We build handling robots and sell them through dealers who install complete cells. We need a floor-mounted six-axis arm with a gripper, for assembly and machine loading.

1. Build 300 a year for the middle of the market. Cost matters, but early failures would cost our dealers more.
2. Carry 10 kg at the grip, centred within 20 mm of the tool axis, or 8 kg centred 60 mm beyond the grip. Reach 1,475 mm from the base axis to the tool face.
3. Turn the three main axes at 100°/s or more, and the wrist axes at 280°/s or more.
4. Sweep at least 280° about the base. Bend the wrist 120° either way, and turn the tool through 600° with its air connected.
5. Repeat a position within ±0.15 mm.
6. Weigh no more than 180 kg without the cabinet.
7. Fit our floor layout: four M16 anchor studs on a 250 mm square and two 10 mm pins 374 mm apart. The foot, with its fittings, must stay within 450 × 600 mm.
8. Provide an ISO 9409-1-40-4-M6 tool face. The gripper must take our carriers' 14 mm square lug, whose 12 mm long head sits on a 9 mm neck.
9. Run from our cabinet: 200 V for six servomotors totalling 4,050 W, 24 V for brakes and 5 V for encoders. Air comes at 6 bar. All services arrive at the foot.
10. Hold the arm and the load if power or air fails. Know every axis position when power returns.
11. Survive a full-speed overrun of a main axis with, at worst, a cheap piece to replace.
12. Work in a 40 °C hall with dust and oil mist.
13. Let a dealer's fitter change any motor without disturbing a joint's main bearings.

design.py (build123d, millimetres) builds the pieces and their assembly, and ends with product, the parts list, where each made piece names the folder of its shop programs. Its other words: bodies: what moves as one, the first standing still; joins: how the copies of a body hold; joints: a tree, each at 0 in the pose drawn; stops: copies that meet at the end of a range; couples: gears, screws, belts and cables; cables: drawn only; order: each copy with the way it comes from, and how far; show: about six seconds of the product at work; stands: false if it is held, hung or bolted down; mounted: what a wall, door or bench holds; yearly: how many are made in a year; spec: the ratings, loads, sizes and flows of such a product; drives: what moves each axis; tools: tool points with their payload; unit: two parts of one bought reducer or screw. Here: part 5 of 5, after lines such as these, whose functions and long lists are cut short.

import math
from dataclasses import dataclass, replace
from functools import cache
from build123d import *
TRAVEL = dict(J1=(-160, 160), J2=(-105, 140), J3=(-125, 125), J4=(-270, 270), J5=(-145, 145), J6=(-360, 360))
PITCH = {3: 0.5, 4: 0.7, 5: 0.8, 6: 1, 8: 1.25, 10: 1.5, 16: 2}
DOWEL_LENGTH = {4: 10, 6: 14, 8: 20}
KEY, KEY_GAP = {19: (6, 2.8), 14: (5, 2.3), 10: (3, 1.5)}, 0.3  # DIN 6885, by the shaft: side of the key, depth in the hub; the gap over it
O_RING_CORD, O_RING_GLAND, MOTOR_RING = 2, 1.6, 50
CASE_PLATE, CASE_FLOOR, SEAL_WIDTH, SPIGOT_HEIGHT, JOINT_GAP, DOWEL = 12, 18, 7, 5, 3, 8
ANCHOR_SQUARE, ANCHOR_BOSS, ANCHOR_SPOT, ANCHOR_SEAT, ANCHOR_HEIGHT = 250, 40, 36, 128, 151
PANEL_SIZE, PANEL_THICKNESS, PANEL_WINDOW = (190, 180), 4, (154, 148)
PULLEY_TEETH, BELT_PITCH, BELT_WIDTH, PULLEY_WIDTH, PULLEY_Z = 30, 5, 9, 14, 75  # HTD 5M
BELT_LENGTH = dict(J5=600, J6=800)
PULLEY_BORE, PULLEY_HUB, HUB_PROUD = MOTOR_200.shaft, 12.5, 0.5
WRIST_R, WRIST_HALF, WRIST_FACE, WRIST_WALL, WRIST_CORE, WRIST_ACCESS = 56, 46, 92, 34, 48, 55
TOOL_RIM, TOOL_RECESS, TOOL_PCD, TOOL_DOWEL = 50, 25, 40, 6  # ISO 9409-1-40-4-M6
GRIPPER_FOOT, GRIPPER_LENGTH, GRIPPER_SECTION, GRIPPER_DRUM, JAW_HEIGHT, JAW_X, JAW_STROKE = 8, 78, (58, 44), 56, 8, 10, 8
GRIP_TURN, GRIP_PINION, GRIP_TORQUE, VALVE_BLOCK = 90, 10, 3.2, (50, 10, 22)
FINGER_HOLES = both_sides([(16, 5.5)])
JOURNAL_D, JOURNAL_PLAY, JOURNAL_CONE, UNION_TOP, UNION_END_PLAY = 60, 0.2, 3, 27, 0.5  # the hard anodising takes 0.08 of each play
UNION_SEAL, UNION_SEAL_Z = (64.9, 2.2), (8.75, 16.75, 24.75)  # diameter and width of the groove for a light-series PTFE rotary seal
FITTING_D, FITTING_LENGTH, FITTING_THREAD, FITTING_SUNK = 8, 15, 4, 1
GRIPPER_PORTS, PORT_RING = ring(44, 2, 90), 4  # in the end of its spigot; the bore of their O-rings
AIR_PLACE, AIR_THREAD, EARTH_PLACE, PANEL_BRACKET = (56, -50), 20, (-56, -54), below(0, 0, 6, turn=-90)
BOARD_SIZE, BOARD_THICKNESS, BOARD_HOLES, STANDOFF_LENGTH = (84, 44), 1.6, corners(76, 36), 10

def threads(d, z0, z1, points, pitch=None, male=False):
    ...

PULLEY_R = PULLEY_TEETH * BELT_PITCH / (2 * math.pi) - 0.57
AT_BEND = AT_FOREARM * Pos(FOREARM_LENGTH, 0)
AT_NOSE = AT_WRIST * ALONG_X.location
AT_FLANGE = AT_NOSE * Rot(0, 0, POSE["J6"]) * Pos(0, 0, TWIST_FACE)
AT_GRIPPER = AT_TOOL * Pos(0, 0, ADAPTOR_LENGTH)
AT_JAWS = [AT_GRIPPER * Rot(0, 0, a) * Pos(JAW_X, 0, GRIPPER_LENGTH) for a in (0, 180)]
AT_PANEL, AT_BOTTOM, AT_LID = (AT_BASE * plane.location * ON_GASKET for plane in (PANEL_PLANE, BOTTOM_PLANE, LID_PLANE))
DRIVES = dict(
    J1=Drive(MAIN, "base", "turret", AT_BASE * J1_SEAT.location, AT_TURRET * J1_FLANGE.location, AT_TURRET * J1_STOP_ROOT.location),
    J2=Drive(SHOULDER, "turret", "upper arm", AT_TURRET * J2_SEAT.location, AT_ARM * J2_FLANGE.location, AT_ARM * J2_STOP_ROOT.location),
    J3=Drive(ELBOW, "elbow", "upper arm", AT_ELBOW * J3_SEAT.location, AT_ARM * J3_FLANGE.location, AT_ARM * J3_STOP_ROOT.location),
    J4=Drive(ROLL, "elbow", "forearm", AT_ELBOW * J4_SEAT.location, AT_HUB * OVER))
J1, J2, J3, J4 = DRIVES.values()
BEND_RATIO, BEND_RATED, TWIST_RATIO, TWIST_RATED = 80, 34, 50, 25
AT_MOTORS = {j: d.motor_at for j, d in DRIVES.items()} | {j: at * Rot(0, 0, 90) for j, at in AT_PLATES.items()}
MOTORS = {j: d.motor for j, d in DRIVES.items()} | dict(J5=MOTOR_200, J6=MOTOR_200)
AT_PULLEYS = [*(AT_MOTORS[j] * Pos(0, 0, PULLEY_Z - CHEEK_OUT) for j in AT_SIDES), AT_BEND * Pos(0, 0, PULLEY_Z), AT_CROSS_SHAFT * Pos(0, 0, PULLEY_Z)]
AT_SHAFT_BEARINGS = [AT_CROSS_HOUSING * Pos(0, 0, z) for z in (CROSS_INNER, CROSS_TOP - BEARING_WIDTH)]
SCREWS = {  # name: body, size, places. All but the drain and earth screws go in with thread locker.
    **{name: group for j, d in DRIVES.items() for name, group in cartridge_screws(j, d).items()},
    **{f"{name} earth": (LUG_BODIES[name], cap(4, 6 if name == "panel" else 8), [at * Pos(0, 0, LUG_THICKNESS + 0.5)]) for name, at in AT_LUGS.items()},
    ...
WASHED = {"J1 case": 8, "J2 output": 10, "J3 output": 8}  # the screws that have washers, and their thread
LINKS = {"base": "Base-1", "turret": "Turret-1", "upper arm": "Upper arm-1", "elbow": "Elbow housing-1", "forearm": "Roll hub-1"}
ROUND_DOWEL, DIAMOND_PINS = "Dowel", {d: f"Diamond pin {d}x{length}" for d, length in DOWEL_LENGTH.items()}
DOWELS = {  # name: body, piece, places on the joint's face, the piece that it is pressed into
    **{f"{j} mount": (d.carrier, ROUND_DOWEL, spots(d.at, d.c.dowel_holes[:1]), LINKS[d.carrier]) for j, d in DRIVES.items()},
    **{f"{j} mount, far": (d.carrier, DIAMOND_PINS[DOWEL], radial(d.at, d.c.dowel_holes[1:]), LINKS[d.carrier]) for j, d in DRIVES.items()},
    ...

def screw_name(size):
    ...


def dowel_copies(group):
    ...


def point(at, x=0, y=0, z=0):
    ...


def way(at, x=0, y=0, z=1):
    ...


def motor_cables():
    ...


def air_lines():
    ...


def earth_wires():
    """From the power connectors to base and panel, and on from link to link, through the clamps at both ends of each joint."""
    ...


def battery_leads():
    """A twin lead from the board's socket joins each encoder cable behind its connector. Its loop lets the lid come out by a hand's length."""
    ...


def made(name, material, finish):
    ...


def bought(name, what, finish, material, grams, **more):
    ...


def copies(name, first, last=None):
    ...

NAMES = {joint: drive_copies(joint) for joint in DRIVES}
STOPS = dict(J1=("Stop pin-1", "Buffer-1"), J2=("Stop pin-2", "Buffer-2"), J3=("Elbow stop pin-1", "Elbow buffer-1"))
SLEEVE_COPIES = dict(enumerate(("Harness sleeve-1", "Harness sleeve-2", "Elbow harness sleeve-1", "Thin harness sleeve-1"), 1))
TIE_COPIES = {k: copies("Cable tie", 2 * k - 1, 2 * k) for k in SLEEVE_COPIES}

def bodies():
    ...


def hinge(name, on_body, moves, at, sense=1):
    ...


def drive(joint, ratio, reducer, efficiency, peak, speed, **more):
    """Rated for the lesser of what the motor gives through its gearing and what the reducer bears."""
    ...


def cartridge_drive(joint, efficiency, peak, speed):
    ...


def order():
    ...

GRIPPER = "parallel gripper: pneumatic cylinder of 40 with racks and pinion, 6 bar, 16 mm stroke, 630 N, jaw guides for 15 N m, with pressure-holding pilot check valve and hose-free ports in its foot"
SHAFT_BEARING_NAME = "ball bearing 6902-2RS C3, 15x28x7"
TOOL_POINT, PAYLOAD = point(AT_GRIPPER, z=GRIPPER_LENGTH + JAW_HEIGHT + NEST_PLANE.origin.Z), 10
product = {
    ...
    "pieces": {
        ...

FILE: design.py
        **bought("Blanking plug", "blanking plug for a 22 mm hole", "black rubber", "rubber EPDM", 4),
        **bought("Cable tie", "cable tie 7.6 x 200, heat-stabilised, 530 N", "black plastic", "PA6", 2, flexible=True), **bought("Grommet", "grommet for a 22 mm hole and two 4 mm tubes", "black rubber", "rubber EPDM", 4),
        **bought("Pulley", "timing pulley HTD 30-5M-09, flanged, bore 14 with keyway and counterbore", "aluminium", "aluminium", 55,
                 threads=[{"male": False, "d": 4, "pitch": PITCH[4], "from": [PULLEY_R, 0, PULLEY_WIDTH / 2], "to": [PULLEY_BORE / 2 + KEY[PULLEY_BORE][1], 0, PULLEY_WIDTH / 2]}]),
        **bought("Pulley key", "parallel key DIN 6885 A 5x5x10", "steel", "steel", 1.8), **bought("Mitre key", "parallel key DIN 6885 A 3x3x12", "steel", "steel", 0.8),
        **bought("Pulley washer", "countersunk shaft-end washer 20x3 for M4", "blackened steel", "steel", 6.5), **bought("Mitre washer", "countersunk shaft-end washer 16x3 for M4", "blackened steel", "steel", 4),
        **{k: v for j, length in BELT_LENGTH.items() for k, v in bought(f"{j} belt", f"timing belt HTD {length}-5M-09", "black rubber", "rubber CR", length // 30).items()},
        **bought("Mitre gear", "hardened mitre gear, module 1.5, 20 teeth, bore 10 with keyway", "steel", "steel", 60),
        **bought("Shaft bearing inner ring", SHAFT_BEARING_NAME, "steel", "steel", 6), **bought("Shaft bearing outer ring", SHAFT_BEARING_NAME, "steel", "steel", 10),
        **bought("Support bearing inner ring", "ball bearing 6809-2RS C3, 45x58x7", "steel", "steel", 16), **bought("Support bearing outer ring", "ball bearing 6809-2RS C3, 45x58x7", "steel", "steel", 24),
        **bought("Connector", "rectangular multi-pin connector size 10 B, keyed, bulkhead housing with modular inserts, 500 V, contacts up to 40 A", "grey paint", "aluminium", 170),
        **bought("Air inlet", "twin air coupling, bulkhead M20, 2 x 4 mm tube", "grey plastic", "PA6", 35, threads=threads(AIR_THREAD, 0, -14, [(0, 0)], 1.5, True)),
        **bought("Air inlet nut", "lock nut M20x1.5", "grey plastic", "PA6", 3, threads=threads(AIR_THREAD, 0, 5, [(0, 0)], 1.5)),
        **bought("Earth lug", "ring terminal M4, 2.5 mm2", "copper", "copper", 1), **bought("Toothed washer", "toothed lock washer DIN 6797 A 4.3", "zinc steel", "steel", 0.14),
        **bought("Gripper body", GRIPPER, "aluminium", "aluminium", 820),
        **bought("Gripper jaw", GRIPPER, "blackened steel", "steel", 50, threads=threads(4, JAW_HEIGHT, 1, FINGER_HOLES)),
        **bought("Gripper pinion", GRIPPER, "steel", "steel", 6),
        **bought("Air fitting", "push-in fitting M5 for 4 mm tube", "chrome", "brass", 4, threads=threads(5, 0, -FITTING_THREAD, [(0, 0)], male=True)),
        **made("Union ring", "aluminium 6061-T6", "black anodise"), "Port sealing ring": {"bought": f"ORING {PORT_RING}x{O_RING_CORD}"},
        **bought("Union seal", f"double-acting rotary seal {JOURNAL_D}x{UNION_SEAL[0]}x{UNION_SEAL[1]}, PTFE ring with NBR energiser", "black rubber", "rubber NBR", 1.3),
        ROUND_DOWEL: {"bought": f"ISO2338 {DOWEL}x{DOWEL_LENGTH[DOWEL]}"},
        **{k: v for d, grams in ((8, 6), (6, 2.4), (4, 0.8))
           for k, v in bought(DIAMOND_PINS[d], f"hardened and ground diamond locating pin {d}x{DOWEL_LENGTH[d]}, straight, with a p6 shank", "steel", "steel", grams).items()},
        **{f"Washer M{d}": {"bought": f"ISO7089 M{d}"} for d in WASHED.values()},
        **bought("Anchor stud", "resin anchor stud M16, set in the floor", "zinc steel", "steel", 235, threads=threads(16, ANCHOR_HEIGHT, 100, [(0, 0)], male=True)),
        "Anchor nut": {"bought": "ISO4032 M16"}, "Anchor washer": {"bought": "ISO7089 M16"}, "Standoff": {"bought": f"STANDOFF M3x{STANDOFF_LENGTH}"},
        **{screw_name(size): {"bought": size} for _, size, _ in SCREWS.values()},
    },
    "bodies": bodies(),
    "joins": [
        *[[n[part], n[seat], "press"] for n in NAMES.values() for part, seat in (("tube", "output"), ("liner", "tube"), ("seal", "housing"))],
        *[[dowel, seat, "press"] for name, (*_, seat) in DOWELS.items() for dowel in dowel_copies(name)],
        *[join for j, (pin, buffer) in STOPS.items() for join in ([pin, LINKS[DRIVES[j].link], "press"], [buffer, pin, "press"])],
        *[[f"Shaft bearing inner ring-{k}", "Cross shaft-1", "press"] for k in (1, 2)],
        ["Support bearing outer ring-1", "Wrist body-1", "press"], ["Wrist seal-1", "Wrist body-1", "press"], ["Cross shaft seal-1", "Cross shaft housing-1", "press"],
        *[[standoff, "Battery lid-1", "press"] for standoff in copies("Standoff", 1, 4)],
        *[[tie, held, "tie"] for k, sleeve in SLEEVE_COPIES.items() for tie in TIE_COPIES[k] for held in (f"Harness bracket-{k}", sleeve)],
        *[[f"Finger pad-{k}", f"Finger-{k}", "glue"] for k in (1, 2)],
        ["Blanking plug-1", "Forearm cover-1", "snap"], ["Grommet-1", "Forearm cover-2", "snap"], *[[clip, "Forearm cover-2", "glue"] for clip in copies("Hose clip", 1, 2)],
    ],
    "joints": [
        hinge("J1", "base", "turret", J1.output), hinge("J2", "turret", "upper arm", J2.output), hinge("J3", "upper arm", "elbow", J3.output),
        hinge("J4", "elbow", "forearm", J4.output), hinge("J5", "forearm", "wrist", AT_BEND), hinge("J6", "wrist", "flange", AT_FLANGE),
        *[hinge(f"{j} {part}", d.carrier, f"{j} {part}", at) for j, d in DRIVES.items() for part, at in (("input", d.at), ("rotor", d.motor_at))],
        hinge("J5 input", "forearm", "J5 input", AT_PULLEYS[2]), hinge("J5 rotor", "forearm", "J5 rotor", AT_MOTORS["J5"]),
        hinge("J6 input", "wrist", "J6 input", AT_NOSE * Pos(0, 0, WRIST_FACE)), hinge("cross shaft", "wrist", "cross shaft", AT_SHAFT_BEARINGS[0]), hinge("J6 rotor", "forearm", "J6 rotor", AT_MOTORS["J6"]),
        hinge("grip", "flange", "gripper pinion", AT_GRIPPER * Pos(0, 0, GRIPPER_LENGTH - 20)) | {"range": [0, GRIP_TURN]},
        *[{"name": f"jaw {k}", "type": "slide", "on": "flange", "moves": f"jaw {k}", "at": at.position, "axis": way(at, -1, 0, 0), "range": [0, JAW_STROKE]} for k, at in enumerate(AT_JAWS, 1)],
    ],
    "stops": [{"joint": f"jaw {k}", "at": end, "between": [f"Gripper jaw-{k}", "Gripper body-1"]} for k in (1, 2) for end in (0, JAW_STROKE)],
    "couples": [
        *[{"follows": f"{j} input", "drive": j, "ratio": d.c.ratio * (1 if j == "J3" else -1), "between": [NAMES[j]["input"], NAMES[j]["output"]], "unit": True} for j, d in DRIVES.items()],
        *[{"follows": f"{j} rotor", "drive": f"{j} input", "ratio": -d.c.stage.teeth / d.c.stage.pinion_teeth, "between": [NAMES[j]["pinion"], NAMES[j]["gear"]]} for j, d in DRIVES.items()],
        {"follows": "J5 input", "drive": "J5", "ratio": -BEND_RATIO, "between": ["Bend reducer input-1", "Bend reducer output-1"], "unit": True},
        {"follows": "J5 rotor", "drive": "J5 input", "between": ["Pulley-1", "Pulley-3"], "belt": "J5 belt-1"},
        {"follows": "J6 input", "drive": "J6", "ratio": -TWIST_RATIO, "between": ["Twist reducer input-1", "Twist reducer output-1"], "unit": True},
        {"follows": "cross shaft", "drive": "J6 input", "ratio": -1, "between": ["Mitre gear-2", "Mitre gear-1"]},
        {"follows": "J6 rotor", "drive": "cross shaft", "between": ["Pulley-2", "Pulley-4"], "belt": "J6 belt-1"},
        *[{"follows": f"jaw {k}", "drive": "grip", "ratio": JAW_STROKE / GRIP_TURN, "between": [f"Gripper jaw-{k}", "Gripper pinion-1"], "unit": True} for k in (1, 2)],
    ],
    # Stretched level with its payload, the arm asks about 590 N m of J2 and 245 of J3. What is left of their peaks brings them
    # to full speed in a quarter of a second, and their brakes hold one and a half to two times as much.
    "drives": [
        cartridge_drive("J1", 0.85, 1030, 140), cartridge_drive("J2", 0.85, 1200, 120), cartridge_drive("J3", 0.85, 600, 150), cartridge_drive("J4", 0.65, 120, 330),
        drive("J5", BEND_RATIO, BEND_RATED, 0.65, 74, 330), drive("J6", TWIST_RATIO, TWIST_RATED, 0.65, 56, 500, **{"with": "J5"}),
        {"joint": "grip", "by": ["Gripper body-1", "Gripper pinion-1"], "rated": GRIP_TORQUE, "peak": GRIP_TORQUE, "speed": 600},
    ],
    "tools": [{"on": "Tool flange-1", "at": TOOL_POINT, "payload_kg": PAYLOAD}],
    # Supply, all from the cabinet, whose two-channel stop circuit opens the motor contactors and the brake rail:
    #   200 V three-phase from one amplifier a motor, which trips on overload, behind the cabinet's breaker;
    #   Each screened motor cable has three phases and earth, and a brake pair of 0.5 mm2. In brackets, what its cores bear at 40 C in a bundle of five:
    #     J1      5.7 A rated, 17 A peak, on 1.5 mm2 (7.9 A), 10 across
    #     J2      8.7 A rated, 26 A peak, on 2.5 mm2 (10.4 A), 11.5 across
    #     J3      4.7 A rated, 14 A peak, on 1.5 mm2 (7.9 A), 10 across
    #     J4      3 A rated, 9 A peak, on 0.75 mm2 (5.1 A), 8.5 across
    #     J5, J6  1.7 A rated, 5 A peak, on the same
    #   24 V, 0.3 to 0.8 A a brake, from the amplifiers' brake outputs. 5 V, 0.15 A an encoder, from their encoder inputs.
    #   3.6 V, 0.2 mA from the battery board holds the encoders' turn counts while the cabinet is off.
    #   6 bar air from the cell's valve opens and shuts the gripper.
    # Connector-1 takes motor, brake and earth of J1 to J3, Connector-2 those of J4 to J6 (black cables, one a motor); Connector-3
    # takes the six encoders (blue cables). The back-up supply (red twin leads) joins them inside the base, so it holds with the cabinet
    # unplugged. The green wires earth the panel and each link up to the forearm, at a screw of its own. Each cable stands for all its cores
    "cables": motor_cables() + air_lines() + earth_wires() + battery_leads(),
    "order": order(),
    "show": [
        {"move": {"J2": 25, "J3": -5, "J5": 70, "J4": -10}, "seconds": 1.2}, {"move": {"grip": GRIP_TURN}, "seconds": 0.3},
        {"move": {"J1": 120, "J2": -15, "J3": -25, "J5": 20, "J4": 90, "J6": 90}, "seconds": 1.4},
        {"move": {"J1": 170, "J2": 30, "J3": -10, "J5": 68, "J4": -10, "J6": -90}, "seconds": 1.2}, {"move": {"grip": 0}, "seconds": 0.3},
        {"move": {joint: 0 for joint in TRAVEL}, "seconds": 1.6},
    ],
    "stands": False,  # bolted down, inside the fence of its cell
    "mounted": ["Base-1", *copies("Anchor stud", 1, 4)],
    "spec": {
        "grams": 151500,  # 150 kg for the arm, 1.5 kg estimated for the gripper
        "volts": 200, "watts": sum(m.watts for m in MOTORS.values()),
        "flows": [{"of": "air", "bar": 6, "in": point(AT_PANEL, AIR_PLACE[0] + x, AIR_PLACE[1], PANEL_THICKNESS + 44), "out": point(AT_GRIPPER, *port), "bore": 2}
                  for x, port in zip((-5, 5), GRIPPER_PORTS)],
        "mates": [["Tool flange-1", f"PCD {TOOL_PCD}"]],
        "loads": [{"on": "Tool flange-1", "newtons": 10 * PAYLOAD, "way": [0, 0, -1], "at": TOOL_POINT}],
    },
}
